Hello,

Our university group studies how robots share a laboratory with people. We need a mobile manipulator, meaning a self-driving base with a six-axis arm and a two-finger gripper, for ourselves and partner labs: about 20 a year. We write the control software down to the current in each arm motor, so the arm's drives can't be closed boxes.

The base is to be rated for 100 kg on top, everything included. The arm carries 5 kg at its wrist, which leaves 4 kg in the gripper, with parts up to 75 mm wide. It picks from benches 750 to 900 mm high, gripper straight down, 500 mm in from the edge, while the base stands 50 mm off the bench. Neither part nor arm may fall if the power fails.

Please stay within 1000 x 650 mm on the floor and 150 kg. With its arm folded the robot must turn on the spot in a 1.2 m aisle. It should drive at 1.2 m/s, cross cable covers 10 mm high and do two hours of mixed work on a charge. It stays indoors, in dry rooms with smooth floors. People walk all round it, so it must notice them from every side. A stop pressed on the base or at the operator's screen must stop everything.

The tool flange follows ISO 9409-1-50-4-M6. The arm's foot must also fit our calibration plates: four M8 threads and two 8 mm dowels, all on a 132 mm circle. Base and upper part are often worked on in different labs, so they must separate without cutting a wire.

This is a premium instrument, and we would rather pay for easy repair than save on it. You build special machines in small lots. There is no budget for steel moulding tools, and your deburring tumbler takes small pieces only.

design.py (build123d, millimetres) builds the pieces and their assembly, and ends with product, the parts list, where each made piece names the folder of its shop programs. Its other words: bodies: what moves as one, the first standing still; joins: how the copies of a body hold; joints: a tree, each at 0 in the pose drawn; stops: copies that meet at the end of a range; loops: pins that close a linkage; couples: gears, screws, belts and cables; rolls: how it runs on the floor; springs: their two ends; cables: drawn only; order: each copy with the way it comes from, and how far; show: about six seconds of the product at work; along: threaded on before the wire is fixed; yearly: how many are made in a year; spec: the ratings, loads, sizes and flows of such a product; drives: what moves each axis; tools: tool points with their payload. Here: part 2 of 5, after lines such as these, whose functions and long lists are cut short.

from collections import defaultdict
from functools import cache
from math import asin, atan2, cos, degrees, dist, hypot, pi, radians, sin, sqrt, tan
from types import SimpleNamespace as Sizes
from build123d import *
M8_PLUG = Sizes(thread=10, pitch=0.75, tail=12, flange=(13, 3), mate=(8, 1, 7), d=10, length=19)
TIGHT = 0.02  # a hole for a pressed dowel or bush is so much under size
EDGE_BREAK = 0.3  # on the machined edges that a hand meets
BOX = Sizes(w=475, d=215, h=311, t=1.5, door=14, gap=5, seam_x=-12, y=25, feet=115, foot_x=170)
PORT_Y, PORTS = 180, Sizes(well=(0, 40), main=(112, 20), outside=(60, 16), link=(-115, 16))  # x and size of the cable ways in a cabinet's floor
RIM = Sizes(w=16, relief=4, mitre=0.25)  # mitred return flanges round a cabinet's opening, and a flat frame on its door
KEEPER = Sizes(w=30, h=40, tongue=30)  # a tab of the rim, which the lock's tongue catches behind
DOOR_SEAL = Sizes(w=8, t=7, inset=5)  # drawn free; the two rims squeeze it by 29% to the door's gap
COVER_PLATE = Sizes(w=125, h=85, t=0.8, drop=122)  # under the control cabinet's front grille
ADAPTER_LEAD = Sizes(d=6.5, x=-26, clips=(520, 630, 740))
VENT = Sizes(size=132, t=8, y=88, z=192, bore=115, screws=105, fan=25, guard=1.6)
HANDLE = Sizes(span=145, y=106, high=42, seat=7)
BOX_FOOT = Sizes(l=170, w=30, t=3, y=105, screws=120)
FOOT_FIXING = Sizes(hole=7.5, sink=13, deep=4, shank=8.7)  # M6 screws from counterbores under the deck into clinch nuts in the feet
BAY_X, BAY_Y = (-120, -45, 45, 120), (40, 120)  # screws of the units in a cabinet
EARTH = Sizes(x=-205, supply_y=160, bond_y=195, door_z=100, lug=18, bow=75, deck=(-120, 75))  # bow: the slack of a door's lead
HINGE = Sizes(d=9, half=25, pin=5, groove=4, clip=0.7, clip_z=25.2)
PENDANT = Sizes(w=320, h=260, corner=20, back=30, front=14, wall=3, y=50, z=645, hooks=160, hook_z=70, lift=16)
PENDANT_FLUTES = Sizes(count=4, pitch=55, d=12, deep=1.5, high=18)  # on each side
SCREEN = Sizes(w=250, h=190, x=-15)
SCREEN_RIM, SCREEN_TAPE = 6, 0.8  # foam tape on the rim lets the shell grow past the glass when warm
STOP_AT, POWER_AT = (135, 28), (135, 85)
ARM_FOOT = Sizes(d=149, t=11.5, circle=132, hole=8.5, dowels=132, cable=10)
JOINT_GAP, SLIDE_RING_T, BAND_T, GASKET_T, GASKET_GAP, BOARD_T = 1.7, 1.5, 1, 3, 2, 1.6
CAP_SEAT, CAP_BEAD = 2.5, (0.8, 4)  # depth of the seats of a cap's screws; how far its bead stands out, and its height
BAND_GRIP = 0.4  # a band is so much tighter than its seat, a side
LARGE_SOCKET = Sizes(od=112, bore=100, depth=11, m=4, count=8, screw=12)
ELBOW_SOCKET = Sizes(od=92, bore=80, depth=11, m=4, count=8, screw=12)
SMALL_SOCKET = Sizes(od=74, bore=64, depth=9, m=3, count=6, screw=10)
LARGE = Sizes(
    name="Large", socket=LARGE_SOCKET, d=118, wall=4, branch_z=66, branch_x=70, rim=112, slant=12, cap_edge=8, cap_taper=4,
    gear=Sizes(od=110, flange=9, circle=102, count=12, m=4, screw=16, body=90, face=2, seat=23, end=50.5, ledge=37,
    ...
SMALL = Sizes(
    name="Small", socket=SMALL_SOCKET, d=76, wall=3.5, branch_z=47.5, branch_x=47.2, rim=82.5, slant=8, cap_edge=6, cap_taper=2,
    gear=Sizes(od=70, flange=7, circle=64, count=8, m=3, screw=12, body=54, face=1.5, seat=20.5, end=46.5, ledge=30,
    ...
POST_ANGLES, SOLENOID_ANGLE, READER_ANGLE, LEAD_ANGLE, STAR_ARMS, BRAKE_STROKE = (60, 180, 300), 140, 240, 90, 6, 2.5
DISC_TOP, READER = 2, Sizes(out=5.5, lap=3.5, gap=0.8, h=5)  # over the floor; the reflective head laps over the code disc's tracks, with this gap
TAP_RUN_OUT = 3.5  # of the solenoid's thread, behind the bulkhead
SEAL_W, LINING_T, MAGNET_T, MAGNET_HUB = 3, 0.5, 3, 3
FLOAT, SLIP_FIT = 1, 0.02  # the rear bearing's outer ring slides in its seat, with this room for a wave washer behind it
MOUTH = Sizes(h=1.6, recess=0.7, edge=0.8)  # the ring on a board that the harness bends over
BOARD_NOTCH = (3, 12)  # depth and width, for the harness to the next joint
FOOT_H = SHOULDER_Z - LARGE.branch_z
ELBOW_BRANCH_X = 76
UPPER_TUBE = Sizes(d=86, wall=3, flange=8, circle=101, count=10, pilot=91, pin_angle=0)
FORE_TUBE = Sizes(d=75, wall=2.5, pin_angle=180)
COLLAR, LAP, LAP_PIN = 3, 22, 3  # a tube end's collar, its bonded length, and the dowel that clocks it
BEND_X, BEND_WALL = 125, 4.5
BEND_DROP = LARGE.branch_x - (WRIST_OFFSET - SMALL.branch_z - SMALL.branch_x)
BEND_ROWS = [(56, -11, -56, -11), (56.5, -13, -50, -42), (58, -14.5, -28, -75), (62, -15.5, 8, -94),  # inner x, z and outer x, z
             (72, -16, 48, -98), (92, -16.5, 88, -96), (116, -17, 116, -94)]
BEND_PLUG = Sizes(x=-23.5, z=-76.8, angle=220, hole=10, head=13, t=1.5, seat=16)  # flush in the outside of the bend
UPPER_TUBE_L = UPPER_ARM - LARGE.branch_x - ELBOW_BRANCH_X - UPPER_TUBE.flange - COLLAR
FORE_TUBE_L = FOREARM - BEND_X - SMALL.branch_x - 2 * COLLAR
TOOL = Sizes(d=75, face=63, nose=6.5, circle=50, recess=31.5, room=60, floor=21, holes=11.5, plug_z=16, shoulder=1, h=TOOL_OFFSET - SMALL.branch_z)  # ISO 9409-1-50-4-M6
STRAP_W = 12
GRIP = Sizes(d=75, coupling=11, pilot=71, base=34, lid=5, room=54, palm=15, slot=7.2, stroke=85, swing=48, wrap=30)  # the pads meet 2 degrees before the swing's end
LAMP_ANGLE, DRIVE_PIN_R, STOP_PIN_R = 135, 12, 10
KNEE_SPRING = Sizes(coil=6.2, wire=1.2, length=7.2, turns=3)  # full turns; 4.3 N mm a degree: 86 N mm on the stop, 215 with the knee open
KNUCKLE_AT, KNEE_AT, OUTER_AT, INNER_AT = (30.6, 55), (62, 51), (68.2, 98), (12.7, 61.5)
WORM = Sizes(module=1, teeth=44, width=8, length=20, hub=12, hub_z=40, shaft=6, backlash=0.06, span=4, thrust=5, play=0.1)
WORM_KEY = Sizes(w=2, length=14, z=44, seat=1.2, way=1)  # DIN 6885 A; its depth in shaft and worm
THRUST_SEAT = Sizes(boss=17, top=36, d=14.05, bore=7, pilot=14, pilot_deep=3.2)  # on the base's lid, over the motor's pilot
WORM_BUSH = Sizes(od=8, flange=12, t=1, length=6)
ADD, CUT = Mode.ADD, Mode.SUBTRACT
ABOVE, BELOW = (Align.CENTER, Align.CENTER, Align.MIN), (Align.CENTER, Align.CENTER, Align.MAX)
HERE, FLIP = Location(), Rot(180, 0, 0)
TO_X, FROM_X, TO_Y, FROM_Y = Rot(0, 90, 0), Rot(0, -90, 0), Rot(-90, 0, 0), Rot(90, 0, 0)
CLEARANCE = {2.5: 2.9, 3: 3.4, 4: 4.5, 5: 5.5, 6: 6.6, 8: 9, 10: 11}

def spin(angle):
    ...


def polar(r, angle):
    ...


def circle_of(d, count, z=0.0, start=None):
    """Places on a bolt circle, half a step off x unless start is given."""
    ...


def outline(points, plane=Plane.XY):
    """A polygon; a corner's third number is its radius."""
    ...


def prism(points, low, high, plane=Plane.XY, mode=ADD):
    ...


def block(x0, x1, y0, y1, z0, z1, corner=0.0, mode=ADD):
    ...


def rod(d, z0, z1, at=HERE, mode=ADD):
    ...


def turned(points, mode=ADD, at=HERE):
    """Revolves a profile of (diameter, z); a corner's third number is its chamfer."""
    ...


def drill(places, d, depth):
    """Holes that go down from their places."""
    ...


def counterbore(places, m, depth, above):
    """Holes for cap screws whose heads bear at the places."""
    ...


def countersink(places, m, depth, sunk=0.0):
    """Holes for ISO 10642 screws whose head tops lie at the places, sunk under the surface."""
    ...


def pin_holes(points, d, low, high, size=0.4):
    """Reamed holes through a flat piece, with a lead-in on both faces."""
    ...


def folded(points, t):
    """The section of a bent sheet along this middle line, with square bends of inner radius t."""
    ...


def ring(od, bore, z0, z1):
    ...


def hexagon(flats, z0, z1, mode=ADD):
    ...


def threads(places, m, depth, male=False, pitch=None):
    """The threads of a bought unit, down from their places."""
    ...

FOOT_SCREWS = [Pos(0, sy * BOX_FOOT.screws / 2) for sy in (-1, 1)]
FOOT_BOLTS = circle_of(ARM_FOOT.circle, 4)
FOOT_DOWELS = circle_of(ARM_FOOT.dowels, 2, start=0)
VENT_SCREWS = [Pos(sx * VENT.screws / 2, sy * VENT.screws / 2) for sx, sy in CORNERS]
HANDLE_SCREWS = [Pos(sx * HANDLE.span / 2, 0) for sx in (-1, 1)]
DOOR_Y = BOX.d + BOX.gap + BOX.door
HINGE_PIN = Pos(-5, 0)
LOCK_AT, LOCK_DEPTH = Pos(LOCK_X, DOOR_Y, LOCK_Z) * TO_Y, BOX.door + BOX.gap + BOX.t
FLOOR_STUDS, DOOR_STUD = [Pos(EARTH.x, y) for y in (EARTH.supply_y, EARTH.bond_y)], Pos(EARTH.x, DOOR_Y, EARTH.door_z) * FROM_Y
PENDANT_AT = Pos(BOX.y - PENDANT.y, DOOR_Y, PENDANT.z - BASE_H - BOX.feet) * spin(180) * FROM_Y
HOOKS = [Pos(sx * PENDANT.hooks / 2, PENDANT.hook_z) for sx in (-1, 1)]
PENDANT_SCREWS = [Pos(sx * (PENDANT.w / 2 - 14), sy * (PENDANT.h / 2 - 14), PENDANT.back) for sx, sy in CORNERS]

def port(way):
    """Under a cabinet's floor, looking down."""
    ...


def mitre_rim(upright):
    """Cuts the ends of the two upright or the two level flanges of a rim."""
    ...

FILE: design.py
def cabinet_lid(z, lip_z):
    """Floor or roof, with its middle at z and its front edge bent as far as lip_z. The rim's corners are welded up and ground flat."""
    t, front = BOX.t, BOX.d - BOX.t / 2
    with BuildPart() as lid:
        prism(folded([(0, z), (front, z), (front, lip_z)], t), -BOX.w / 2, BOX.w / 2, Plane.YZ)
        fillet(lid.edges().filter_by(Axis.Z).group_by(Axis.Y)[0], 2 * t)
        mitre_rim(upright=False)
    return lid.part


def make_cabinet_floor():
    with BuildPart() as floor:
        add(cabinet_lid(BOX.t / 2, RIM.w))
        drill([Pos(x, y, BOX.t) for x in BAY_X for y in BAY_Y], CLEARANCE[4], BOX.t)
        for way in vars(PORTS).values():
            drill([port(way)], way[1] + 0.2, BOX.t)
        drill([p * FLIP for p in FLOOR_STUDS], 5, BOX.t)
    return floor.part


def make_cabinet_roof():
    with BuildPart() as roof:
        add(cabinet_lid(BOX.h - BOX.t / 2, BOX.h - RIM.w))
        drill([Pos(0, HANDLE.y, BOX.h) * p for p in HANDLE_SCREWS], CLEARANCE[5], BOX.t)
    return roof.part


def make_door_rim():
    """Welded on the door's edges; it presses the seal with its face."""
    with BuildPart() as frame:
        with BuildSketch():
            RectangleRounded(BOX.w, BOX.h, RIM.relief)
            RectangleRounded(BOX.w - 2 * RIM.w, BOX.h - 2 * RIM.w, RIM.relief, mode=CUT)
        extrude(amount=BOX.t)
    return frame.part


def make_cabinet_door():
    t, x, back, front = BOX.t, (BOX.w - BOX.t) / 2, BOX.d + BOX.gap + BOX.t, DOOR_Y - BOX.t / 2
    relief = RIM.relief
    with BuildPart() as door:
        prism(folded([(-x, back), (-x, front), (x, front), (x, back)], t), relief, BOX.h - relief)
        prism(folded([(back, t / 2), (front, t / 2), (front, BOX.h - t / 2), (back, BOX.h - t / 2)], t), relief - BOX.w / 2, BOX.w / 2 - relief, Plane.YZ)
        drill([LOCK_AT], 19.2, t)
        drill([DOOR_STUD * FLIP], 5, t)
        drill([PENDANT_AT * p for p in HOOKS], CLEARANCE[4], t)
    return door.part


def make_door_seal():
    s = DOOR_SEAL
    with BuildPart() as seal:
        with BuildSketch():
            RectangleRounded(BOX.w - 2 * s.inset, BOX.h - 2 * s.inset, 1)
            Rectangle(BOX.w - 2 * (s.inset + s.w), BOX.h - 2 * (s.inset + s.w), mode=CUT)
        extrude(amount=s.t)
    return seal.part


def make_cover_plate():
    p = COVER_PLATE
    with BuildPart() as plate:
        block(-p.w / 2, p.w / 2, -p.h / 2, p.h / 2, 0, p.t, 3)
    return plate.part


def make_cam_lock():
    with BuildPart() as lock:
        turned([(16.1, 4), (26, 4, 1.5), (26, 0), (19, 0), (19, 0.1 - LOCK_DEPTH), (12.1, 0.1 - LOCK_DEPTH), (12.1, -1), (16.1, -1)])
        prism([(-1, -1), (8, -1), (8, 3.3), (3.3, 8), (-1, 8)], -LOCK_DEPTH, 3 - LOCK_DEPTH, mode=CUT)  # a quarter turn for the barrel's lug
    return lock.part


def make_lock_barrel():
    with BuildPart() as barrel:
        turned([(0, 4), (16, 4, 0.5), (16, -0.9), (12, -0.9), (12, -LOCK_DEPTH), (0, -LOCK_DEPTH)])
        block(-1, 1, -5, 5, 0, 4, mode=CUT)
        block(0, 7.5, -1, 1, -LOCK_DEPTH, 2.5 - LOCK_DEPTH)
    return barrel.part


def make_lock_tongue():
    reach = KEEPER.tongue
    with BuildPart() as tongue:
        block(-9, reach, -9, 9, -LOCK_DEPTH - 3, -LOCK_DEPTH, 4)
        for side in (-1, 1):  # a ramp draws the door onto its seal
            prism([(3 * side, -LOCK_DEPTH), (9 * side, -LOCK_DEPTH), (9 * side, -LOCK_DEPTH - 2.2)], 12, reach, Plane.YZ, CUT)
    return tongue.part


def make_lock_nut():
    with BuildPart() as nut:
        hexagon(24, -BOX.t - 4, -BOX.t)
        rod(19, -BOX.t - 4, -BOX.t, mode=CUT)
    return nut.part


def make_hinge_half(door):
    """A weld-on hinge: the pin half on the shell, the socket half on the door. A clip on the pin keeps the door from being lifted off."""
    h, ((z0, z1), (y0, y1)) = HINGE, ((0, HINGE.half), (1, 13)) if door else ((-HINGE.half, 0), (-13, -1))
    low, high, top = h.clip_z, h.clip_z + h.clip + 0.05, h.half + 3
    with BuildPart() as half:
        rod(h.d, z0, z1, HINGE_PIN)
        block(-3, 0, y0, y1, z0, z1)
        if door:
            rod(h.pin + 0.1, z0, z1, HINGE_PIN, CUT)
        else:
            turned([(0, 0), (h.pin, 0), (h.pin, low), (h.groove, low), (h.groove, high), (h.pin, high), (h.pin, top, 0.5), (0, top)], at=HINGE_PIN)
    return half.part


def make_cabinet_foot():
    f = BOX_FOOT
    x, top = f.w / 2 - f.t / 2 + 4, BOX.feet - f.t / 2
    with BuildPart() as foot:
        prism(folded([(-f.w / 2, f.t / 2), (x, f.t / 2), (x, top), (-f.w / 2, top)], f.t), -f.l / 2, f.l / 2, Plane.XZ)
        drill([p * FLIP for p in FOOT_SCREWS], FOOT_FIXING.shank, f.t)
    return foot.part


def make_filter_grille():
    half = VENT.size / 2
    with BuildPart() as grille:
        block(-half, half, -half, half, 0, VENT.t, 8)
        chamfer(grille.faces().sort_by(Axis.Z)[-1].edges(), 2)
        rod(VENT.bore + 7, 0, 4, mode=CUT)
        with BuildSketch():
            with GridLocations(0, 9, 1, 11):
                SlotOverall(92, 5)
        extrude(amount=VENT.t, mode=CUT)
        counterbore([p * Pos(0, 0, VENT.t - 3) for p in VENT_SCREWS], 4, VENT.t - 3, 3)
    return grille.part


def make_fan():
    """It blows toward its strut, along -z."""
    with BuildPart() as fan:
        block(-60, 60, -60, 60, -VENT.fan, 0, 6)
        rod(VENT.bore, -VENT.fan, 0, mode=CUT)
        rod(42, -VENT.fan, -2)
        block(-59, 59, -3, 3, -VENT.fan, 3 - VENT.fan)
        with Locations(*[spin(360 * k / 7) * Pos(36, 0, -12) * Rot(35, 0, 0) for k in range(7)]):
            Box(36, 22, 1.5)
        drill(VENT_SCREWS, CLEARANCE[4], VENT.fan)
    return fan.part


def make_fan_guard():
    w, reach = VENT.guard, VENT.screws / sqrt(2)
    with BuildPart() as guard:
        with BuildSketch():
            for r in range(56, 7, -8):
                Circle(r + w / 2)
                Circle(r - w / 2, mode=CUT)
            for angle in (45, 135):
                Rectangle(2 * reach, w, rotation=angle)
            with Locations(*VENT_SCREWS):
                Circle(CLEARANCE[4] / 2 + w)
                Circle(CLEARANCE[4] / 2, mode=CUT)
        extrude(amount=w)
    return guard.part


def make_handle():
    x, h = HANDLE.span / 2, HANDLE.high
    with BuildPart() as handle:
        prism([(x + 13, 0), (x + 13, 18, 6), (x - 12, h, 20), (12 - x, h, 20), (-x - 13, 18, 6), (-x - 13, 0), (13 - x, 0),
               (24 - x, h - 14, 10), (x - 24, h - 14, 10), (x - 13, 0)], -13, 13, Plane.XZ)
        counterbore([p * Pos(0, 0, HANDLE.seat) for p in HANDLE_SCREWS], 5, HANDLE.seat, h)
    return handle.part


def bay_screws(columns):
    return [Pos(x - sum(columns) / len(columns), y) * FLIP for x in columns for y in BAY_Y]


def make_bay_unit(width, high, columns=(0,)):
    """A cased unit that stands on a cabinet's floor, with its terminals toward the door."""
    with BuildPart() as unit:
        block(-width / 2, width / 2, 15, 140, 0, high, 3)
        block(6 - width / 2, width / 2 - 6, 140, 146, 30, high - 10)
        for y in range(30, 130, 16):
            block(-width / 2, width / 2, y, y + 6, high - 6, high, mode=CUT)
        drill(bay_screws(columns), 4, 9)
    return unit.part


def make_ring_terminal():
    with BuildPart() as lug:
        rod(10, 0, 1)
        block(0, 10, -2, 2, 0, 1)
        rod(4.5, 8, EARTH.lug, Pos(0, 0, 2.5) * TO_X)
        rod(5.3, 0, 1, mode=CUT)
    return lug.part


def make_grommet(d, t, wall=3):
    bore, lip = d - 2 * wall, d + 2 * wall - 1
    with BuildPart() as grommet:
        turned([(bore, -2), (lip, -2), (lip, 0), (d, 0), (d, t), (lip, t), (lip, t + 2), (bore, t + 2)])
    return grommet.part


CLIP_HEIGHT = ADAPTER_LEAD.d / 2 + 2


def make_lead_clip():
    axis = Pos(0, 0, CLIP_HEIGHT) * TO_Y
    with BuildPart() as clip:
        block(-8, 8, -10, 10, 0, 2, 2)
        rod(ADAPTER_LEAD.d + 3, -5, 5, axis)
        rod(ADAPTER_LEAD.d + 0.2, -10, 10, axis, CUT)
        block(-2, 2, -5, 5, CLIP_HEIGHT, 3 * CLIP_HEIGHT, mode=CUT)
    return clip.part


def make_socket(c):
    (d, high), (mate, _, deep) = c.flange, c.mate
    with BuildPart() as body:
        turned([(0, -c.tail), (c.thread, -c.tail, 0.5), (c.thread, 0), (d, 0), (d, high, 0.5), (mate, high), (mate, high - deep), (0, high - deep)])
    return body.part


def make_plug(c, arm=0):
    """With an arm, it is angled toward +x."""
    seat, (mate, _, deep) = c.flange[1], c.mate
    collar, end, body = seat + 0.4 * c.length, seat + c.length, 0.85 * c.d
    with BuildPart() as plug:
        turned([(0, seat - deep + 0.5), (mate, seat - deep + 0.5, 0.5), (mate, seat), (c.d, seat, 0.5), (c.d, collar, 0.5), (body, collar), (body, end, 0.12 * c.d), (0, end)])
        if arm:
            rod(body - 1, 0, arm, Pos(0, 0, end - c.d / 2) * TO_X)
    return plug.part


def socket_threads(c):
    m, pitch, deep = c.mate
    return threads([HERE], c.thread, c.tail, True, c.pitch) + threads([Pos(0, 0, c.flange[1])], m, deep, pitch=pitch)


def plug_threads(c):
    m, pitch, deep = c.mate
    return threads([Pos(0, 0, c.flange[1])], m, deep - 0.5, True, pitch)


def make_mains_adapter():
    with BuildPart() as adapter:
        block(-40, 40, -65, 65, 0, 36, 8)
        chamfer(adapter.faces().sort_by(Axis.Z)[-1].edges(), 2)
    return adapter.part


def make_network_switch():
    with BuildPart() as switch:
        block(-58, 58, -55, 55, 0, 32, 12)
        fillet(switch.faces().sort_by(Axis.Z)[-1].edges(), 5)
        for y in (-30, -8, 14):
            block(-22, -6, y, y + 16, 20, 32, mode=CUT)
    return switch.part


# ======== Pendant: its back lies on z = 0
def make_hanger_stud():
    neck = PENDANT.wall + 0.5
    with BuildPart() as stud:
        turned([(4, 0), (8, 0), (8, neck), (14, neck), (14, neck + 4, 1), (4, neck + 4)])
    return stud.part


def pendant_block(inset, z0, z1, mode=ADD):
    x, y = PENDANT.w / 2 - inset, PENDANT.h / 2 - inset
    block(-x, x, -y, y, z0, z1, PENDANT.corner - inset, mode)


PENDANT_GLAND = Pos(110, -PENDANT.h / 2, 17) * FROM_Y
TERMINALS = Sizes(x=122, y=-62, l=46, w=14, h=20)  # where the pendant's cable parts for the stop button and the screen


def make_pendant_back():
    p, f = PENDANT, PENDANT_FLUTES
    with BuildPart() as shell:
        pendant_block(0, 0, p.back)
        fillet(shell.faces().sort_by(Axis.Z)[0].edges(), 5)
        pendant_block(p.wall, p.wall, p.back, CUT)
        for at in PENDANT_SCREWS:
            rod(12, p.wall - p.back, 0, at)
        counterbore([at * FLIP * Pos(0, 0, 2.5) for at in PENDANT_SCREWS], 3, 2.5, p.back)
        drill([at * Pos(0, -p.lift, p.wall) for at in HOOKS], 15, p.wall)  # keyholes
        drill([at * Pos(0, -0.25, p.wall) for at in HOOKS], 8.5, p.wall)
        with Locations(*[at * Pos(0, -p.lift / 2 - 0.25) for at in HOOKS]):
            Box(7.3, p.lift, p.wall, align=ABOVE, mode=CUT)  # the stud snaps through this neck
        with Locations(*[at * Pos(x, 0) for at in HOOKS for x in (-6.5, 6.5)]):
            Box(1, 2 * p.lift, p.wall, align=ABOVE, mode=CUT)
        drill([PENDANT_GLAND], 12.3, p.wall)
        with GridLocations(p.w + f.d - 2 * f.deep, f.pitch, 2, f.count):
            Cylinder(f.d / 2, f.high, align=ABOVE, mode=CUT)
    return shell.part


def make_pendant_front():
    p, top = PENDANT, PENDANT.back + PENDANT.front
    with BuildPart() as shell:
        pendant_block(0, p.back, top)
        fillet(shell.faces().sort_by(Axis.Z)[-1].edges(), 5)
        pendant_block(p.wall + 0.3, p.back - 3, p.back)  # lip
        pendant_block(p.wall + 2.3, p.back - 3, top - p.wall, CUT)
        for at in PENDANT_SCREWS:
            rod(9, 0, p.front - p.wall, at)
        drill([at * FLIP for at in PENDANT_SCREWS], 2.3, 10)
        block(SCREEN.x - SCREEN.w / 2, SCREEN.x + SCREEN.w / 2, -SCREEN.h / 2, SCREEN.h / 2, p.back, top, 2, CUT)
        drill([Pos(*STOP_AT, top)], 22.3, p.wall)
        drill([Pos(*POWER_AT, top)], 16.3, p.wall)
    return shell.part


def make_touch_screen():
    x, y, top = SCREEN.w / 2, SCREEN.h / 2, PENDANT.back + PENDANT.front - PENDANT.wall
    with BuildPart() as screen:
        block(-x - SCREEN_RIM, x + SCREEN_RIM, -y - SCREEN_RIM, y + SCREEN_RIM, top - 8, top)
        block(0.5 - x, x - 0.5, 0.5 - y, y - 0.5, top, top + 2, 2)
        block(-60, 60, -70, 10, top - 16, top - 8)  # its controller
    return screen.part


def make_screen_tape():
    x, y, top = SCREEN.w / 2, SCREEN.h / 2, PENDANT.back + PENDANT.front - PENDANT.wall
    with BuildPart() as tape:
        block(-x - SCREEN_RIM, x + SCREEN_RIM, -y - SCREEN_RIM, y + SCREEN_RIM, top - SCREEN_TAPE, top)
        block(-x, x, -y, y, top - SCREEN_TAPE, top, mode=CUT)
    return tape.part


def make_stop_button():
    with BuildPart() as button:
        turned([(0, -34), (22, -34), (22, 0), (30, 0), (30, 6), (20, 8), (20, 13), (36, 13), (36, 23, 4), (0, 24)])
    return button.part


def make_power_button():
    with BuildPart() as button:
        turned([(0, -24), (16, -24), (16, 0), (20, 0), (20, 3, 1), (0, 3)])
    return button.part


def make_pendant_terminals():
    t = TERMINALS
    with BuildPart() as strip:
        block(-t.l / 2, t.l / 2, -t.w / 2, t.w / 2, 0, t.h, 1)
        with Locations((0, 0, t.h)), GridLocations(3.5, 0, 12, 1):
            Box(2, 4, 3, align=BELOW, mode=CUT)
    return strip.part


def make_gland(m):
    flats, cap, high, bore = {12: (15, 16.8, 22, 6.2), 16: (19, 21.3, 25, 7.2)}[m]
    with BuildPart() as gland:
        turned([(0, -8), (m, -8), (m, 5.5), (cap, 5.5), (cap, high - 5), (m, high), (0, high)])
        hexagon(flats, 0, 3.5)
        rod(bore, -8, high, mode=CUT)
    return gland.part


def make_panel_nut(d):
    return ring(d + 6, d, -PENDANT.wall - 5, -PENDANT.wall)


def make_filter_mat():
    with BuildPart() as mat:
        rod(VENT.bore + 6, 0, 4)
    return mat.part


# ======== Arm: sockets
SUNK, SINK = 0.3, 1.5  # how far the heads lie under a band, and under the countersink's rim


def radial_screws(s):
    """A socket's screws; its mouth lies on z = 0 and looks up."""
    return [spin(180 / s.count + 360 * k / s.count) * Pos(s.od / 2 - BAND_T - SUNK, 0, -s.depth / 2) * TO_X for k in range(s.count)]


def socket(s, at):
    """Cuts a socket's bore, its band seat and its countersunk holes."""
    turned([(0, -s.depth), (s.bore, -s.depth), (s.bore, -0.4), (s.bore + 0.8, 0), (0, 0)], CUT, at)
    add(ring(s.od + 8, s.od - 2 * BAND_T, 0.3 - s.depth, 0).moved(at), mode=CUT)
    countersink([at * p for p in radial_screws(s)], s.m, 7, SINK)


def spigot(s):
    """The profile of what plugs into a socket."""
    return [(s.bore - 0.08, 0.5 - s.depth, 0.5), (s.bore - 0.08, 0)]


def spigot_threads(s):
    drill(radial_screws(s), s.m, s.screw + 4)


def band(s):
    return ring(s.od, s.od - 2 * (BAND_T + BAND_GRIP), 0.5 - s.depth, -0.5)


def make_large_band():
    return band(LARGE_SOCKET)


def make_elbow_band():
    return band(ELBOW_SOCKET)


def make_small_band():
    return band(SMALL_SOCKET)


# ======== Arm: housings
def branch(j, x=None):
    """The mouth of a housing's branch: z looks out of it, x toward the cap."""
    return Location(Plane((x or j.branch_x, 0, j.branch_z), x_dir=(0, 0, 1), z_dir=(1, 0, 0)))


def rim(j):
    """The slanted face that the cap sits on; it is highest over the branch."""
    return Pos(0, 0, j.rim) * Rot(0, -j.slant, 0)


def posts(j, z):
    return [Pos(*polar(j.post_r, a), z) for a in POST_ANGLES]


def board_z(j):
    return j.floor + j.posts[0]


def cap_top(j):
    return board_z(j) + BOARD_T + j.posts[1] + 4


def star_z(j):
    return j.floor + j.wheel_h + j.washer + LINING_T


def solenoid_at(j):
    return spin(SOLENOID_ANGLE) * Pos(j.pin_r, 0, j.floor)


def reader_at(j):
    return spin(READER_ANGLE) * Pos(j.disc / 2 + READER.out, 0, j.floor)


READER_SCREWS = [Pos(0, y, 3) for y in (-7.5, 7.5)]


def cable_slots(j):
    """Place, width, length and depth of the slots in the bulkhead that pass the motor's plug and the harness's plugs."""
    return [(spin(angle) * Pos(r, 0, j.floor), width, length, depth)
            for angle, (r, width, length), depth in ((LEAD_ANGLE, j.motor.slot, j.floor - j.bearing_z), (0, j.way, 6))]


def housing_body(j, od, reach, stock=0.0):
    """Barrel and branch; stock lengthens the three ends."""
    root = j.socket.od if od == j.socket.od else j.socket.od - 4
    with BuildPart() as body:
        rod(j.d, JOINT_GAP - stock, 2 * j.rim, spin(180))
        turned([(0, -reach), (root, -reach), (od, -j.socket.depth), (od, stock), (0, stock)], at=branch(j, reach) * spin(90))
        rod(2 * j.d, stock, 2 * j.rim, rim(j), CUT)
    return body.part


def housing_pockets(j, reach, room, mode=CUT):
    """The cast hollows: a relief round the reducer and the room behind the branch's socket."""
    g, relief = j.gear, j.d / 2 - j.wall
    revolve(outline([(0, g.ledge), (relief, g.ledge), (relief, j.motor.z, 3), (0, j.motor.z)], Plane.XZ), Axis.Z, mode=mode)
    with BuildPart(mode=Mode.PRIVATE) as hollow:
        rod(room, 0.55 * j.d / 2 - reach, 0, branch(j, reach))
        block(0, 2 * j.d, -j.d, j.d, g.ledge, j.floor - 5, mode=Mode.INTERSECT)
        rod(2 * j.sleeve, j.motor.z, j.floor, mode=CUT)
    add(hollow.part, mode=mode)


def housing_bore(j):
    """The machined inside, from the output end: reducer flange, reducer pilot, stator seat, bearing seat, and the room under the cap."""
    g, m, seat = j.gear, j.motor, j.bearing_z + j.bearing_w
    coils, lip = m.od - 2 * m.rim + 2, (j.bearing + j.race) // 2 + 1
    return [(g.od + 0.6, 0), (g.od + 0.6, g.seat), (g.body, g.seat, 0.4), (g.body, m.z), (m.od + 0.05, m.z, 0.4), (m.od + 0.05, m.z + m.stack),
            (coils, m.z + m.stack), (coils, j.bearing_z), (j.bearing + SLIP_FIT, j.bearing_z, 0.4), (j.bearing + SLIP_FIT, seat), (lip, seat), (lip, j.floor),
            (j.d - 2 * j.wall, j.floor), (j.d - 2 * j.wall, 2 * j.rim)]


def housing(j, s, reach, room, flanged=False):
    g, mouth = j.gear, branch(j, reach)
    with BuildPart() as case:
        add(housing_body(j, s.od, reach))
        housing_pockets(j, reach, room)
        turned([(0, 0), *housing_bore(j), (0, 2 * j.rim)], CUT)
        if flanged:
            drill([mouth], UPPER_TUBE.pilot, 4)
            drill([mouth * p for p in circle_of(UPPER_TUBE.circle, UPPER_TUBE.count)], 4, 12)
        else:
            socket(s, mouth)
        drill([p * FLIP for p in circle_of(g.circle, g.count, g.seat)], g.m, g.ledge - g.seat)
        drill(posts(j, j.floor), 3, 8.5)
        web = j.floor - j.bearing_z
        drill([solenoid_at(j)], j.solenoid_m, web + TAP_RUN_OUT)
        drill([reader_at(j) * p * Pos(0, 0, -3) for p in READER_SCREWS], 3, web)
        for at, width, length, depth in cable_slots(j):
            with BuildSketch(Plane(at)):
                SlotOverall(length, width, rotation=90)
            extrude(amount=-depth, mode=CUT)
    return case.part


def make_base_housing():
    return housing(LARGE, LARGE_SOCKET, LARGE.branch_x, LARGE.room)


def make_shoulder_housing():
    return housing(LARGE, LARGE_SOCKET, LARGE.branch_x, UPPER_TUBE.d, flanged=True)


def make_elbow_housing():
    return housing(LARGE, ELBOW_SOCKET, ELBOW_BRANCH_X, ELBOW_SOCKET.bore - 6)


def make_wrist_housing():
    return housing(SMALL, SMALL_SOCKET, SMALL.branch_x, SMALL.room)


def cap_body(j, wall=0.0):
    r = j.d / 2 - wall
    with BuildPart() as form:
        with BuildSketch(Plane(rim(j)).offset(GASKET_GAP - wall / 10)):
            Ellipse(r / cos(radians(j.slant)), r)
        with BuildSketch(Plane.XY.offset(cap_top(j) - wall)):
            Circle(r - j.cap_taper)
        loft(ruled=True)
        fillet(form.faces().sort_by(Axis.Z)[-1].edges(), j.cap_edge - wall)
    return form.part


def cap(j):
    top, bead = cap_top(j), j.d / 2 + CAP_BEAD[0]
    with BuildPart() as lid:
        add(cap_body(j))
        with BuildSketch(Plane(rim(j)).offset(GASKET_GAP)):  # the bead round the edge
            Ellipse(bead / cos(radians(j.slant)), bead)
        extrude(amount=CAP_BEAD[1], dir=(0, 0, 1))
        add(cap_body(j, 2), mode=CUT)
        for at in posts(j, top):
            rod(10.5, -4, -1, at)
        drill(posts(j, top), 7.4, CAP_SEAT)
        drill(posts(j, top), CLEARANCE[3], 4)
    return lid.part


def make_large_cap():
    return cap(LARGE)


def make_small_cap():
    return cap(SMALL)


def gasket(j):
    stretch = 1 / cos(radians(j.slant))
    with BuildPart() as seal:
        with BuildSketch():
            Ellipse((j.d / 2 - 0.3) * stretch, j.d / 2 - 0.3)
            Ellipse((j.d / 2 - j.wall) * stretch, j.d / 2 - j.wall, mode=CUT)
        extrude(amount=GASKET_T)
    return seal.part


def make_large_gasket():
    return gasket(LARGE)


def make_small_gasket():
    return gasket(SMALL)


def slide_ring(j):
    return ring(j.d - 1, j.socket.bore + 5.3, 0, SLIDE_RING_T)


def make_large_slide_ring():
    return slide_ring(LARGE)


def make_small_slide_ring():
    return slide_ring(SMALL)


# ======== Arm: what turns inside a joint
def hub_screws(j):
    g = j.gear
    return [p * FLIP for p in circle_of(g.out_circle, g.out_count, g.face + g.m + 1 - g.out_screw, start=0)]


def shaft_screws(j):
    g = j.gear
    return circle_of(g.hub_circle, g.hub_count, g.hub_end + g.hub_screw - 4)


def output_hub(j):
    g, s, seat = j.gear, j.socket, j.tube_end - 1.5 * TIGHT
    with BuildPart() as hub:
        turned([(seat, 0.5 - s.depth, 0.5), *spigot(s), (s.bore + 5, 0), (s.bore + 5, g.face + 2, 0.5), (g.out, g.face + 2, 0.4), (g.out, g.face), (seat, g.face, 0.3)])
        counterbore(hub_screws(j), g.m, g.out_screw - g.m - 1, s.depth)
        spigot_threads(s)
    return hub.part


def make_large_hub():
    return output_hub(LARGE)


def make_small_hub():
    return output_hub(SMALL)


def make_cable_bush(j):
    """Keeps the twisting harness off the hub's edge."""
    d, z = j.tube_bore, 0.5 - j.socket.depth
    with BuildPart() as bush:
        turned([(d, z - 1, 0.5), (d + 7, z - 1), (d + 7, z), (d + 2, z), (d + 2, j.gear.face - 7), (d, j.gear.face - 7)])
    return bush.part


def magnet_z(j):
    """The shoulder on the cable tube that the pole ring's hub stands on."""
    return board_z(j) - j.guide.t - 0.5 - MAGNET_T - MAGNET_HUB


def cable_tube(j):
    """Pressed into the hub up to a shoulder; its far end runs in a bush in the board, which centres the pole ring on its sensor."""
    face, top, d = j.gear.face, board_z(j) + BOARD_T, j.tube_end
    with BuildPart() as tube:
        turned([(j.tube_bore, face - 7), (d, face - 7, 0.3), (d, face), (j.tube, face), (j.tube, magnet_z(j)), (d - 0.04, magnet_z(j)), (d - 0.04, top, 0.3), (j.tube_bore, top, 0.3)])
    return tube.part


def make_tube_guide(j):
    b = j.guide
    with BuildPart() as bush:
        turned([(j.tube_end, -b.t), (b.flange, -b.t), (b.flange, 0), (b.od, 0), (b.od, b.length - b.t, 0.3), (j.tube_end, b.length - b.t)])
    return bush.part


def mouth_ring(j):
    """Sits on the board over the guide bush, and stands still with the leads. Its rounded bore is narrower than the tube's, whose turning edge it covers."""
    m, bore, seat, out = MOUTH, j.mouth / 2, j.guide.od / 2 + 0.1, j.guide.od / 2 + 1
    with BuildPart() as mouth:
        revolve(outline([(bore, m.recess), (seat, m.recess), (seat, 0), (out, 0), (out, m.h, m.edge), (bore, m.h, m.edge)], Plane.XZ), Axis.Z)
    return mouth.part


def make_large_mouth_ring():
    return mouth_ring(LARGE)


def make_small_mouth_ring():
    return mouth_ring(SMALL)


def make_large_cable_tube():
    return cable_tube(LARGE)


def make_small_cable_tube():
    return cable_tube(SMALL)


def clip_z(j):
    return star_z(j) + j.star_t + LINING_T + j.washer + j.spring_h


def slot_z(j):
    return j.floor + j.wheel_h - 0.5


def shaft_end(j):
    return clip_z(j) + 2.25 * j.clip


def motor_shaft(j):
    g, m, d = j.gear, j.motor, j.shaft
    back, seat, collar, shoulder = shaft_screws(j)[0].position.Z, m.rotor - 0.04, min(g.hub_circle - 2 * g.hub_m, j.race), j.bearing_z - FLOAT
    near, far, end = clip_z(j) - 0.1, clip_z(j) + j.clip, shaft_end(j)  # DIN 471 groove; the spring holds the clip on its far flank
    with BuildPart() as shaft:
        turned([(g.hub, g.hub_end - 1.5, 0.3), (m.rotor + 4, g.hub_end - 1.5, 0.3), (m.rotor + 4, m.z - 2), (seat, m.z - 2), (seat, back, 0.3),
                (collar, back), (collar, shoulder), (d, shoulder), (d, near), (j.groove, near), (j.groove, far),
                (d, far), (d, end, 0.4), (j.shaft_bore, end, 0.3), (j.shaft_bore, g.hub_end), (g.hub, g.hub_end)])
        drill(shaft_screws(j), CLEARANCE[g.hub_m], back - g.hub_end)
        block(-j.key / 2, j.key / 2, -d, d, slot_z(j), end, mode=CUT)  # for the thrust washers' tabs
    return shaft.part


def make_large_motor_shaft():
    return motor_shaft(LARGE)


def make_small_motor_shaft():
    return motor_shaft(SMALL)


# The star is clamped between two linings (friction 0.3) and two keyed steel washers. Large joints: 180 N at radius 15 slips at
# 1.6 N m, 165 at the joint. Wrists: 60 N at radius 9.3 slips at 0.33 N m, 34 at the joint. Both lie above the peak torque, and
# below the 284 and 54 N m that the reducers bear for a moment. The springs are pressed 1.9 and 1.2, the stack strays by 0.25.
def thrust_washer(j):
    with BuildPart() as washer:
        with BuildSketch():
            Circle(j.clutch / 2)
            Circle(j.shaft / 2 + 0.15, mode=CUT)
            Rectangle(j.key - 0.3, j.shaft + 2)
            Circle(j.shaft_bore / 2 + 0.2, mode=CUT)
        extrude(amount=j.washer)
    return washer.part


def make_large_thrust_washer():
    return thrust_washer(LARGE)


def make_small_thrust_washer():
    return thrust_washer(SMALL)


def make_brake_lining(j):
    return ring(j.clutch, j.shaft + 0.2, 0, LINING_T)


def brake_star(j):
    with BuildPart() as star:
        with BuildSketch() as plan:
            Circle(j.pin_r - j.pin / 2 - 1.5)
            with PolarLocations(j.pin_r - j.pin, STAR_ARMS, start_angle=SOLENOID_ANGLE + 180 / STAR_ARMS):
                Rectangle(3 * j.pin, j.pin + 1)
            fillet(plan.vertices(), 1)
            Circle(j.shaft / 2 + 0.1, mode=CUT)
        extrude(amount=j.star_t)
    return star.part


def make_large_brake_star():
    return brake_star(LARGE)


def make_small_brake_star():
    return brake_star(SMALL)


def drive_board(j):
    deep, wide = BOARD_NOTCH
    with BuildPart() as board:
        add(ring(j.board, j.guide.od + 0.1, 0, BOARD_T))
        drill(posts(j, BOARD_T), 3.2, BOARD_T)
        block(j.board / 2 - deep, j.board, -wide / 2, wide / 2, 0, BOARD_T, 1.5, CUT)
    return board.part


def make_large_drive_board():
    return drive_board(LARGE)


def make_small_drive_board():
    return drive_board(SMALL)


def cup_end(g):
    """The flexspline's open end; the input bearing and its seal lie behind it."""
    return g.end - SEAL_W - g.input_bearing[1] - 1.5


def make_roller_outer_ring(j):
    g = j.gear
    front, nose, d = g.seat - g.flange, g.face + 2.5, g.body - 0.02
    with BuildPart() as outer:
        turned([(g.out + 5, nose), (d, nose, 0.8), (d, front), (g.od, front), (g.od, g.seat, 0.5), (g.out + 0.2, g.seat),
                (g.out + 0.2, nose + SEAL_W), (g.out + 5, nose + SEAL_W)])
        drill(circle_of(g.circle, g.count, g.seat), CLEARANCE[g.m], g.flange)
    return outer.part


def output_threads(j):
    return [p * FLIP for p in circle_of(j.gear.out_circle, j.gear.out_count, j.gear.face, start=0)]


def make_roller_inner_ring(j):
    g = j.gear
    with BuildPart() as inner:
        turned([(g.shaft + 0.9, g.face), (g.out - 0.02, g.face, 0.5), (g.out - 0.02, g.seat - 2), (g.shaft + 0.9, g.seat - 2)])
        drill(output_threads(j), g.m, g.m + 3)
    return inner.part


def make_flexspline(j):
    g = j.gear
    low, boss, bore = g.seat - 2, g.shaft + 10, g.shaft + 0.9
    with BuildPart() as cup:
        turned([(bore, low), (boss, low), (boss, low + 2.4), (g.cup, low + 2.4, 0.4), (g.cup, cup_end(g)), (g.cup - 1.2, cup_end(g)), (g.cup - 1.2, low + 3), (bore, low + 3)])
    return cup.part


def make_circular_spline(j):
    g = j.gear
    d, seat, back, teeth = g.body - 0.02, g.input_bearing[0], cup_end(g) + 1, cup_end(g) - g.teeth
    with BuildPart() as spline:
        turned([(g.cup + 4, g.seat), (d, g.seat), (d, g.end, 0.8), (seat, g.end), (seat, back), (g.cup + 0.2, back), (g.cup + 0.2, teeth), (g.cup + 4, teeth)])
    return spline.part


def input_threads(j):
    return circle_of(j.gear.hub_circle, j.gear.hub_count, j.gear.hub_end)

def make_wave_generator(j):
    g = j.gear
    with BuildPart() as shaft:
        turned([(0, g.face + 0.5), (g.shaft, g.face + 0.5), (g.shaft, g.end + 0.1), (g.hub - 0.02, g.end + 0.1), (g.hub - 0.02, g.hub_end, 0.4), (0, g.hub_end)])
        with BuildSketch(Plane.XY.offset(cup_end(g))):
            Ellipse(g.cup / 2 - 0.7, 0.49 * g.cup - 0.7)
        extrude(amount=-g.teeth)
        rod(g.bore, 0, g.hub_end, mode=CUT)
        drill(input_threads(j), g.hub_m, 5)
    return shaft.part


def make_input_bearing(j):
    g = j.gear
    od, width = g.input_bearing
    return ring(od, g.shaft + 0.05, cup_end(g) + 1, cup_end(g) + 1 + width)


def lip_seal(od, bore, z):
    with BuildPart() as seal:
        turned([(bore - 0.8, z + 1), (bore + 2, z), (od, z), (od, z + SEAL_W), (od - 1.6, z + SEAL_W), (od - 1.6, z + 0.8), (bore + 2, z + 0.8), (bore - 0.8, z + 2)])
    return seal.part


def make_output_seal(j):
    return lip_seal(j.gear.out + 5, j.gear.out, j.gear.face + 2.5)


def make_input_seal(j):
    return lip_seal(j.gear.input_bearing[0], j.gear.shaft, j.gear.end - SEAL_W)


def make_stator(j):
    m = j.motor
    low, top, out, inner = m.z, m.z + m.stack, m.od - 2 * m.rim, m.bore + 2.6
    with BuildPart() as stator:
        turned([(m.bore, low), (inner, low), (inner, low - m.coil, 1), (out, low - m.coil, 1), (out, low), (m.od, low), (m.od, top), (out, top),
                (out, top + m.coil, 1), (inner, top + m.coil, 1), (inner, top), (m.bore, top)])
        with Locations((0, 0, low - m.coil), (0, 0, top + m.coil)):
            with PolarLocations((out + inner) / 4, 18, start_angle=10):  # between the eighteen coils
                Box((out - inner) / 2 + 2, 1, 1.5 * m.coil, mode=CUT)
    return stator.part


def make_rotor(j):
    m = j.motor
    return ring(m.bore - 1.2, m.rotor, m.z - 2, m.z + m.stack + 2)


def ball_row(j, land, play=0.0):
    """The row of balls that locks a bearing's rings together"""
    low, high, root = j.bearing_w / 2 - 1 - play, j.bearing_w / 2 + 1 + play, j.race - 1 - 2 * play
    return [(land, low), (root, low), (root, high), (land, high)]


def make_inner_ring(j):
    with BuildPart() as inner:
        turned([(j.shaft, 0), (j.race, 0), *ball_row(j, j.race, 0.05), (j.race, j.bearing_w), (j.shaft, j.bearing_w)])
    return inner.part


def make_outer_ring(j):
    bore = j.race + 0.5
    with BuildPart() as outer:
        turned([(bore, 0), (j.bearing, 0, 0.3), (j.bearing, j.bearing_w, 0.3), (bore, j.bearing_w), *ball_row(j, bore)[::-1]])
    return outer.part


def wheel_screw(j):
    """The code wheel's set screw, which a key reaches over the low side of the rim."""
    return Pos(-j.shaft / 2 - 3, 0, j.floor + j.wheel_h - 1.5) * FROM_X


def magnet_screw(j):
    return Pos(0.02 - j.tube_end / 2 - 3, 0, magnet_z(j) + MAGNET_HUB / 2) * FROM_X


def make_encoder_wheel(j):
    low, top, bore, neck, hub = j.bearing_z - FLOAT + j.bearing_w, j.floor + j.wheel_h, j.shaft + SLIP_FIT, j.race - 0.2, j.shaft + 6
    with BuildPart() as wheel:
        turned([(bore, low), (neck, low), (neck, j.floor + 0.7), (j.disc, j.floor + 0.7), (j.disc, j.floor + DISC_TOP), (hub, j.floor + DISC_TOP), (hub, top), (bore, top)])
        drill([wheel_screw(j)], 2, 4)
    return wheel.part


def make_encoder_reader():
    """Its foot stands 0.5 outside the disc's rim, and its head looks down on the disc."""
    with BuildPart() as reader:
        block(-4, 4, -11, 11, 0, 3, 2)
        block(0.5 - READER.out, 4, -4, 4, 0, READER.h)
        block(-READER.out - READER.lap, 0, -4, 4, DISC_TOP + READER.gap, READER.h)
        drill(READER_SCREWS, CLEARANCE[3], 3)
    return reader.part


def make_magnet_ring(j):
    """Magnetised across its diameter; the sensor stands beside its rim, in 40 to 120 mT."""
    low, step, hub = magnet_z(j), magnet_z(j) + MAGNET_HUB, j.tube_end + 6
    with BuildPart() as magnet:
        turned([(j.tube_end, low), (hub, low), (hub, step), (j.magnet, step), (j.magnet, step + MAGNET_T), (j.tube_end, step + MAGNET_T)])
        drill([magnet_screw(j) * Pos(0, 0, 0.5)], 2, 4.5)
    return magnet.part


def make_brake_solenoid(j):
    """Its threaded body fills the bulkhead's whole thickness, so the housing takes the star's blow."""
    high, low, m = star_z(j) - j.floor - 0.5, j.bearing_z - j.floor, j.solenoid_m
    with BuildPart() as coil:
        turned([(0, low), (m, low, 0.6), (m, 0), (j.solenoid, 0), (j.solenoid, high, 0.5), (j.pin + 0.1, high), (j.pin + 0.1, BRAKE_STROKE - 2),
                (j.pin + 2.1, BRAKE_STROKE - 2), (j.pin + 2.1, -4), (0, -4)])
    return coil.part


def make_brake_pin(j):
    """Drawn pulled in: the brake is off."""
    with BuildPart() as pin:
        rod(j.pin + 2, -4, -2)
        rod(j.pin, -2, star_z(j) - j.floor - 0.5)
    return pin.part


# ======== Arm: foot, tubes, elbow bend and tool flange
CABLE_EXIT, ANCHOR_R = spin(250), 42  # the arm cable's sheath ends at this radius


def make_arm_foot():
    f, s = ARM_FOOT, LARGE_SOCKET
    with BuildPart() as foot:
        turned([(s.bore - 6, 0, 0.5), (f.d, 0, 0.5), (f.d, f.t, 1), (s.od, f.t), (s.od, FOOT_H, BAND_T + EDGE_BREAK), (s.bore - 6, FOOT_H)])
        socket(s, Pos(0, 0, FOOT_H))
        drill([p * Pos(0, 0, f.t) for p in FOOT_BOLTS], f.hole, f.t)
        drill([p * Pos(0, 0, f.t) for p in FOOT_DOWELS], 8.05, f.t)
        with Locations(CABLE_EXIT * Pos(f.d / 2, 0)):
            Box(f.d / 2, f.cable, f.cable - 1, align=ABOVE, mode=CUT)
    return foot.part


def tube_lap(tube, z, bore):
    """The end of a profile that is bonded into a tube whose end lies at z."""
    d = tube.d - 2 * tube.wall - 0.2
    return [(d, z), (d, z + LAP, 1), (d - 6, z + LAP), (d - 6, z + 4), (bore, z - 2)]


def lap_pin(tube, z):
    """Where a dowel goes through the tube into a lap whose middle lies at z. It keeps the axes at the link's two ends parallel."""
    return spin(tube.pin_angle) * Pos(tube.d / 2, 0, z) * TO_X


def tube_pins(tube, length):
    return [lap_pin(tube, z) for z in (LAP / 2, length - LAP / 2)]


def make_upper_arm_flange():
    t = UPPER_TUBE
    with BuildPart() as flange:
        turned([(70, -3.5, 0.5), (t.pilot - 0.04, -3.5, 0.5), (t.pilot - 0.04, 0), (LARGE_SOCKET.od, 0, 0.3), (LARGE_SOCKET.od, t.flange, 1), *tube_lap(t, t.flange, 70)])
        drill(circle_of(t.circle, t.count, t.flange), CLEARANCE[4], t.flange)
        drill([lap_pin(t, t.flange + LAP / 2)], LAP_PIN - TIGHT, 8)
    return flange.part


def tube_end(tube, s):
    bore = s.bore - 16
    with BuildPart() as end:
        turned([(bore, 0.5 - s.depth, 0.5), *spigot(s), (tube.d, 0, 0.3), (tube.d, COLLAR), *tube_lap(tube, COLLAR, bore)])
        spigot_threads(s)
        drill([lap_pin(tube, COLLAR + LAP / 2)], LAP_PIN - TIGHT, 8)
    return end.part


def make_upper_arm_end():
    return tube_end(UPPER_TUBE, ELBOW_SOCKET)


def make_forearm_end():
    return tube_end(FORE_TUBE, SMALL_SOCKET)


def link_tube(tube, length):
    with BuildPart() as link:
        add(ring(tube.d, tube.d - 2 * tube.wall, 0, length))
        drill(tube_pins(tube, length), LAP_PIN + SLIP_FIT, 8)
    return link.part


def make_upper_arm_tube():
    return link_tube(UPPER_TUBE, UPPER_TUBE_L)


def make_forearm_tube():
    return link_tube(FORE_TUBE, FORE_TUBE_L)


def make_strap(tube):
    """A hook-and-loop strap round a tube and the lead that lies along it at +x."""
    r = tube.d / 2
    with BuildPart() as strap:
        with BuildSketch():
            for grow, mode in ((2, ADD), (0, CUT)):
                Circle(r + grow, mode=mode)
                with Locations((r, 0)):
                    SlotOverall(11 + 2 * grow, 6 + 2 * grow, mode=mode)
        extrude(amount=STRAP_W)
    return strap.part


BEND_MOUTH = Pos(BEND_X, 0, -BEND_DROP) * TO_X
BEND_PLUG_AT = Pos(BEND_PLUG.x, 0, BEND_PLUG.z) * Rot(0, BEND_PLUG.angle, 0)
BEND_ENDS = [(at, s, hypot(x0 - x1, z0 - z1)) for at, s, (x0, z0, x1, z1) in ((HERE, LARGE_SOCKET, BEND_ROWS[0]), (BEND_MOUTH * spin(180), SMALL_SOCKET, BEND_ROWS[-1]))]


def bend_body(wall=0.0, past=0.0):
    """The elbow bend between its two sockets, or with wall the room inside; past lengthens both ends."""
    with BuildPart() as form:
        for x0, z0, x1, z1 in BEND_ROWS:
            across = Vector(x0 - x1, 0, z0 - z1)
            with BuildSketch(Plane(((x0 + x1) / 2, 0, (z0 + z1) / 2), x_dir=across, z_dir=(across.Z, 0, -across.X))):
                thick = 2 * wall if (x0, z0, x1, z1) in (BEND_ROWS[0], BEND_ROWS[-1]) else wall
                Circle(across.length / 2 - thick)
        loft()
        for at, s, size in BEND_ENDS:
            rod(size - 4 * wall, -s.depth, past, at)
    return form.part


def make_elbow_bend():
    with BuildPart() as bend:
        add(bend_body())
        add(bend_body(BEND_WALL, 1), mode=CUT)
        for at, s, size in BEND_ENDS:
            throat = size - 4 * BEND_WALL
            socket(s, at)
            turned([(0, 0), (throat + 2, 0), (throat - 4, -3), (0, -3)], CUT, at * Pos(0, 0, -s.depth))  # spares the harness
        rod(BEND_PLUG.seat, 0, BEND_WALL, BEND_PLUG_AT, CUT)
        drill([BEND_PLUG_AT], BEND_PLUG.hole, BEND_WALL)
    return bend.part


def make_hole_plug():
    p = BEND_PLUG
    with BuildPart() as plug:
        turned([(0, 0), (p.hole - 2.2, 0), (p.hole - 2.2, -9), (p.hole - 1.1, -9), (p.hole + 0.6, -3.8), (p.hole - 0.1, -3.2), (p.hole - 0.1, 0), (p.head, 0), (p.head, p.t, 0.3), (0, p.t)])
        with Locations((0, 0, -0.8)), PolarLocations(p.hole / 2, 4):
            Box(p.hole / 2, 1.4, 9, align=BELOW, mode=CUT)
    return plug.part


TOOL_FACE = Pos(0, 0, -TOOL.h) * FLIP
TOOL_PLUG = spin(120) * Pos(TOOL.d / 2, 0, -TOOL.plug_z) * TO_X
TOOL_BOARD_SCREWS = circle_of(40, 2, -TOOL.floor, start=0)


def make_tool_flange():
    """The shoulder under the band is chamfered clear of the countersinks."""
    t, seat, step = TOOL, SMALL_SOCKET.od - 2 * BAND_T, 0.3 - SMALL_SOCKET.depth
    with BuildPart() as flange:
        turned([(0, 6 - t.h), (t.recess, 6 - t.h), (t.recess, -t.h, 0.5), (t.face, -t.h, 0.5), (t.face, t.nose - t.h), (t.d, t.nose - t.h, 1.5),
                (t.d, step, t.shoulder), (seat, step), (seat, 0, EDGE_BREAK), (t.room, 0), (t.room, -t.floor), (0, -t.floor)])
        socket(SMALL_SOCKET, HERE)
        drill([TOOL_FACE * p for p in circle_of(t.circle, 4)], 6, t.holes)
        drill([TOOL_FACE * Pos(0, t.circle / 2)], 6.01, 7)  # reamed to 6 H7, for the tool's dowel
        drill(TOOL_BOARD_SCREWS, 3, 7.5)
        drill([TOOL_PLUG], 8, 9)
    return flange.part


def make_tool_board():
    with BuildPart() as board:
        block(-24, 24, -11, 11, 2 - TOOL.floor, 3.6 - TOOL.floor, 4)
        block(-6, 6, -6, 6, 3.6 - TOOL.floor, 7 - TOOL.floor)
        for at in TOOL_BOARD_SCREWS:
            rod(6, 0, 2, at)
        drill([p * Pos(0, 0, 4) for p in TOOL_BOARD_SCREWS], CLEARANCE[3], 4)
    return board.part


def make_tool_socket():
    with BuildPart() as plug:
        turned([(0, -7), (8, -7), (8, 0), (10, 0), (10, 2), (8, 2), (8, 7), (6, 7), (6, 2), (0, 2)])
    return plug.part


def make_cable_anchor():
    """Moulded on the arm cable. It fills the foot's notch, and its collars take a pull or a push."""
    f, inner = ARM_FOOT, ANCHOR_R + 4
    with BuildPart() as anchor:
        block(inner, f.d / 2, -f.cable / 2, f.cable / 2, 0, f.cable - 1)
        for x in (ANCHOR_R, f.d / 2):
            block(x, x + 4, -8, 8, 0, f.cable + 1)
        rod(8, 0, f.d, Pos(0, 0, (f.cable - 1) / 2) * TO_X, CUT)
    return anchor.part


# ======== Gripper. Flat pieces are drawn lying: x across the fingers, y toward the tips.
# A spring holds each knee against its stop, so the pads stay parallel; a part that blocks an inner link opens the knee, and the finger wraps round it.
GRIP_SCREWS = [Pos(*polar(31.5, a)) for a in (70, 110, 250, 290)]
PALM_FEET = [(-20.5, 11), (20.5, 11)]
PALM_TIES = [(-28, 39.5), (28, 39.5)]
GRIP_MOTOR_SCREWS = circle_of(26, 2, GRIP.base, start=0)
GRIP_LEAD = spin(180) * Pos(GRIP.d / 2, 0, 10) * TO_X
GRIP_PLUG_ARM = 24  # the lead leaves toward the wrist
GRIP_LAMP = spin(LAMP_ANGLE) * Pos(GRIP.d / 2, 0, 10) * TO_X
WHEEL_R = WORM.module * WORM.teeth / 2
WORM_R = KNUCKLE_AT[0] - WHEEL_R
WORM_TOP = KNUCKLE_AT[1] + WORM.length / 2
THRUST_Z = WORM.hub_z - WORM.play - WORM.thrust  # the floor under the lower thrust bearing
SECTOR_R, THROAT_R = WHEEL_R + 1.5 * WORM.module, WORM_R - WORM.module  # the sectors' rim, and its hollow round the worm


def along(a, b, distance):
    """The point that far from a toward b."""
    return tuple(u + (v - u) * distance / hypot(b[0] - a[0], b[1] - a[1]) for u, v in zip(a, b))


DRIVE_PIN_AT, STOP_PIN_AT = along(KNUCKLE_AT, KNEE_AT, DRIVE_PIN_R), along(KNEE_AT, OUTER_AT, STOP_PIN_R)


def make_coupling():
    g = GRIP
    with BuildPart() as coupling:
        turned([(20, -3, 0.3), (TOOL.recess - 0.03, -3, 0.5), (TOOL.recess - 0.03, 0), (g.d, 0, 0.5), (g.d, g.coupling + 2, 0.3),
                (g.pilot, g.coupling + 2, 0.3), (g.pilot, g.coupling), (20, g.coupling, 0.3)])
        counterbore(circle_of(TOOL.circle, 4, 4), 6, 4, g.coupling - 4)
        drill([Pos(0, TOOL.circle / 2, g.coupling)], 6 - TIGHT, g.coupling)
        drill([p * Pos(0, 0, g.coupling) for p in GRIP_SCREWS], 4, g.coupling)
    return coupling.part


def make_gripper_base():
    g, s, roof = GRIP, THRUST_SEAT, GRIP.base - GRIP.lid
    with BuildPart() as base:
        turned([(g.room, 0, 0.5), (g.pilot - 0.05, 0, 0.4), (g.pilot - 0.05, 2.2), (g.d, 2.2, 0.3), (g.d, g.base, 4), (s.boss, g.base), (s.boss, s.top, 0.3),
                (s.d, s.top, 0.3), (s.d, THRUST_Z), (s.bore, THRUST_Z), (s.bore, roof + s.pilot_deep), (s.pilot, roof + s.pilot_deep), (s.pilot, roof, 0.3), (g.room, roof)])
        counterbore([p * Pos(0, 0, 22) for p in GRIP_SCREWS], 4, 22, g.base - 22)
        countersink(GRIP_MOTOR_SCREWS, 3, g.lid)
        drill([Pos(x, sy * y, g.base) for x, y in PALM_FEET for sy in (-1, 1)], CLEARANCE[3], g.lid)
        drill([GRIP_LAMP], 5.5, 12)
        drill([GRIP_LEAD], M8_PLUG.thread, 12)
    return base.part


def make_thrust_race(turning):
    """The washer that turns with the worm, with the ball cage on it, or the washer that bears on the base or the bush's flange."""
    with BuildPart() as race:
        turned([(6, 0), (13.8, 0), (13.8, 1.5), (12.4, 1.5), (12.4, 3.5), (7.6, 3.5), (7.6, 1.5), (6, 1.5)] if turning
               else [(6.2, 3.55), (14, 3.55), (14, WORM.thrust), (6.2, WORM.thrust)])
    return race.part


def make_worm_bush():
    """The palms close round it, and its flange lies between them and the thrust bearing."""
    b, bore = WORM_BUSH, WORM.shaft + SLIP_FIT
    with BuildPart() as bush:
        turned([(bore, 0, 0.3), (b.flange, 0), (b.flange, b.t), (b.od + TIGHT, b.t), (b.od + TIGHT, b.length, 0.3), (bore, b.length)])
    return bush.part


def make_status_lamp():
    with BuildPart() as lamp:
        turned([(0, -9), (5.4, -9), (5.4, 1, 1), (0, 1)])
    return lamp.part


def make_gripper_motor():
    top = GRIP.base - GRIP.lid
    with BuildPart() as motor:
        turned([(0, 2), (35, 2, 1), (35, top), (13.95, top), (13.95, top + 3), (WORM.shaft + 0.1, top + 3), (WORM.shaft + 0.1, top - 8), (0, top - 8)])
        drill([p * Pos(0, 0, -GRIP.lid) for p in GRIP_MOTOR_SCREWS], 3, 7)
    return motor.part


def make_worm_key():
    k = WORM_KEY
    with BuildPart() as key:
        with BuildSketch(Plane.YZ.offset(WORM.shaft / 2 - k.seat)), Locations((0, k.z + k.length / 2)):
            SlotOverall(k.length, k.w, rotation=90)
        extrude(amount=k.w)
    return key.part


def make_gripper_motor_shaft():
    with BuildPart() as shaft:
        rod(WORM.shaft - 0.02, GRIP.base - GRIP.lid - 8, WORM_TOP + WORM.thrust + WORM_BUSH.length)
        add(make_worm_key(), mode=CUT)
    return shaft.part


WORM_GAP = pi * WORM.module / 2 + WORM.backlash  # the groove's width on the pitch line


def worm_blank(stock=0.0):
    """stock: what is left on both ends for grinding."""
    tip, low, foot, top = 2 * (WORM_R + WORM.module), WORM_TOP - WORM.length, WORM.hub_z - stock, WORM_TOP + stock
    with BuildPart() as blank:
        turned([(WORM.shaft, foot), (WORM.hub, foot, 0.3 + stock), (WORM.hub, low), (tip, low), (tip, top), (WORM.shaft, top)], at=spin(45))
        fillet(blank.edges().sort_by_distance((WORM.hub / 2, 0, low))[0], 0.8)
    return blank.part


def make_worm():
    """One start, right-handed; a groove looks along +x at the height of the knuckle pins.
    It slides on its key between two thrust bearings, so the motor takes no thrust either way."""
    m, lead, flank = WORM.module, pi * WORM.module, tan(radians(20))
    first = KNUCKLE_AT[1] - 4 * lead
    section = [(WORM_R + h, first + s * (WORM_GAP / 2 + h * flank)) for h, s in ((-1.25 * m, -1), (1.2 * m, -1), (1.2 * m, 1), (-1.25 * m, 1))]
    groove = Solid.sweep(outline(section, Plane.XZ).face(), Wire([Edge.make_helix(lead, lead, WORM_R, (0, 0, first))]), is_frenet=True)
    with BuildPart() as worm:
        add(worm_blank())
        for k in range(8):
            add(groove.moved(Pos(0, 0, k * lead)), mode=CUT)
        block(0, WORM.shaft / 2 + WORM_KEY.way, -WORM_KEY.w / 2, WORM_KEY.w / 2, WORM.hub_z, WORM_TOP, mode=CUT)
    return worm.part


def sector_turn(side):
    """How far a sector's middle tooth is turned from +x, so that it meshes with its side of the worm."""
    return 180 - (3 if side > 0 else 2.5) * 360 / WORM.teeth


def sector_tail(side):
    return angle_of(KNUCKLE_AT, KNEE_AT) - sector_turn(side)


def sector_blank(side):
    """The sector before its teeth are cut, with its middle tooth on +x and a tail for the drive pin."""
    half = (WORM.span + 0.5) * 360 / WORM.teeth
    tail = sector_tail(side)
    with BuildPart() as blank:
        with BuildSketch() as plan:
            Circle(SECTOR_R)
            Polygon((0, 0), polar(40, -half), polar(40, half), align=None, mode=Mode.INTERSECT)
            Circle(7)
            SlotCenterPoint(polar(DRIVE_PIN_R / 2, tail), polar(DRIVE_PIN_R, tail), 10)
            fillet(plan.vertices().filter_by(lambda v: abs(hypot(v.X, v.Y) - 7) < 0.01), 3.5)
        extrude(amount=WORM.width / 2, both=True)
        pin_holes([(0, 0)], 5 - TIGHT, -WORM.width / 2, WORM.width / 2)
        pin_holes([polar(DRIVE_PIN_R, tail)], 4 - TIGHT, -WORM.width / 2, WORM.width / 2)
    return blank.part


def flank_point(z, radius, side):
    """The point of a sector's flank, in the gap on +x, that the worm's flank touches at that radius of the worm and z off the middle plane."""
    depth, lead, lean = sqrt(radius ** 2 - z ** 2), WORM.module / 2, tan(radians(20))
    across = side * (WORM_GAP / 2 - (radius - WORM_R) * lean) + lead * atan2(z, depth)
    slope = -side * lean * depth / radius - lead * z / radius ** 2
    touch = (WORM_R - depth) / slope  # there the flank's normal passes through the pitch line
    x = KNUCKLE_AT[0] - depth
    return polar(hypot(x, touch), degrees(atan2(touch, x) - (touch - across) / WHEEL_R))


FLANK_RADII = [WORM_R + h * WORM.module for h in (0.85, 0, -1.1)]
TOOTH_GAPS = [(k + 0.5) * 360 / WORM.teeth for k in range(-WORM.span - 1, WORM.span + 1)]


@cache
def tooth_gap():
    """What the worm's thread sweeps, with a full round root."""
    with BuildPart() as gap:
        for z in (k * (WORM.width + 0.4) / 4 for k in range(-2, 3)):
            left, right = ([flank_point(z, radius, side) for radius in FLANK_RADII] for side in (-1, 1))
            with BuildSketch(Plane.XY.offset(z)):
                with BuildLine():
                    ThreePointArc(*left)
                    Line(left[2], right[2])
                    ThreePointArc(*right[::-1])
                    SagittaArc(right[0], left[0], -0.49 * dist(right[0], left[0]))
                make_face()
        loft()
    return gap.part


def sector(side):
    """Part of a throated worm wheel: its teeth wrap round the worm and bear along lines."""
    with BuildPart() as gear:
        add(sector_blank(side))
        Torus(KNUCKLE_AT[0], THROAT_R, rotation=(0, 0, 90), mode=CUT)
        for angle in TOOTH_GAPS:
            add(tooth_gap().moved(spin(angle)), mode=CUT)
    return gear.part


def make_right_sector():
    return sector(1)


def make_left_sector():
    return sector(-1)


def bar(a, b, width, mode=ADD):
    SlotCenterPoint(((a[0] + b[0]) / 2, (a[1] + b[1]) / 2), b, width, mode=mode)


def angle_of(a, b):
    return degrees(atan2(b[1] - a[1], b[0] - a[0]))


def link_at(a, b):
    return Pos(*a) * spin(angle_of(a, b))


KNUCKLE_HOLES = [(KNUCKLE_AT, 5 - TIGHT), (DRIVE_PIN_AT, 4 - TIGHT), (KNEE_AT, 4.05)]


def make_knuckle():
    wrapped = tuple((link_at(KNEE_AT, OUTER_AT) * spin(-GRIP.wrap) * Pos(STOP_PIN_R, 0)).position)[:2]
    with BuildPart() as plate:
        with BuildSketch():
            for a, b in ((KNUCKLE_AT, KNEE_AT), (KNEE_AT, STOP_PIN_AT), (STOP_PIN_AT, wrapped), (wrapped, KNEE_AT)):
                bar(a, b, 11)
            bar(along(STOP_PIN_AT, wrapped, 0.4), along(wrapped, STOP_PIN_AT, 0.4), 4.8, CUT)  # the stop pin's slot
        extrude(amount=3)
        for at, d in KNUCKLE_HOLES:
            pin_holes([at], d, 0, 3, 0.3)
    return plate.part


def spring_legs():
    """Root and length of the leg under the sector's tail and of the leg outside the stop pin; each presses 0.2 into its seat.
    The legs cross, so they draw the two seats together, and the opening knee winds the coil tighter."""
    s, legs = KNEE_SPRING, []
    for seat, radius, side in ((DRIVE_PIN_AT, 5, 1), (STOP_PIN_AT, 2, -1)):
        reach = hypot(seat[0] - KNEE_AT[0], seat[1] - KNEE_AT[1])
        splay = asin((radius + s.wire / 2 - 0.2 + s.coil / 2) / reach)
        root = Pos(0, -side * s.coil / 2, side * (s.length - s.wire - 0.2) / 2)
        legs.append((spin(angle_of(KNEE_AT, seat) + side * degrees(splay)) * root * TO_X, reach * cos(splay) + 2.5))
    return legs
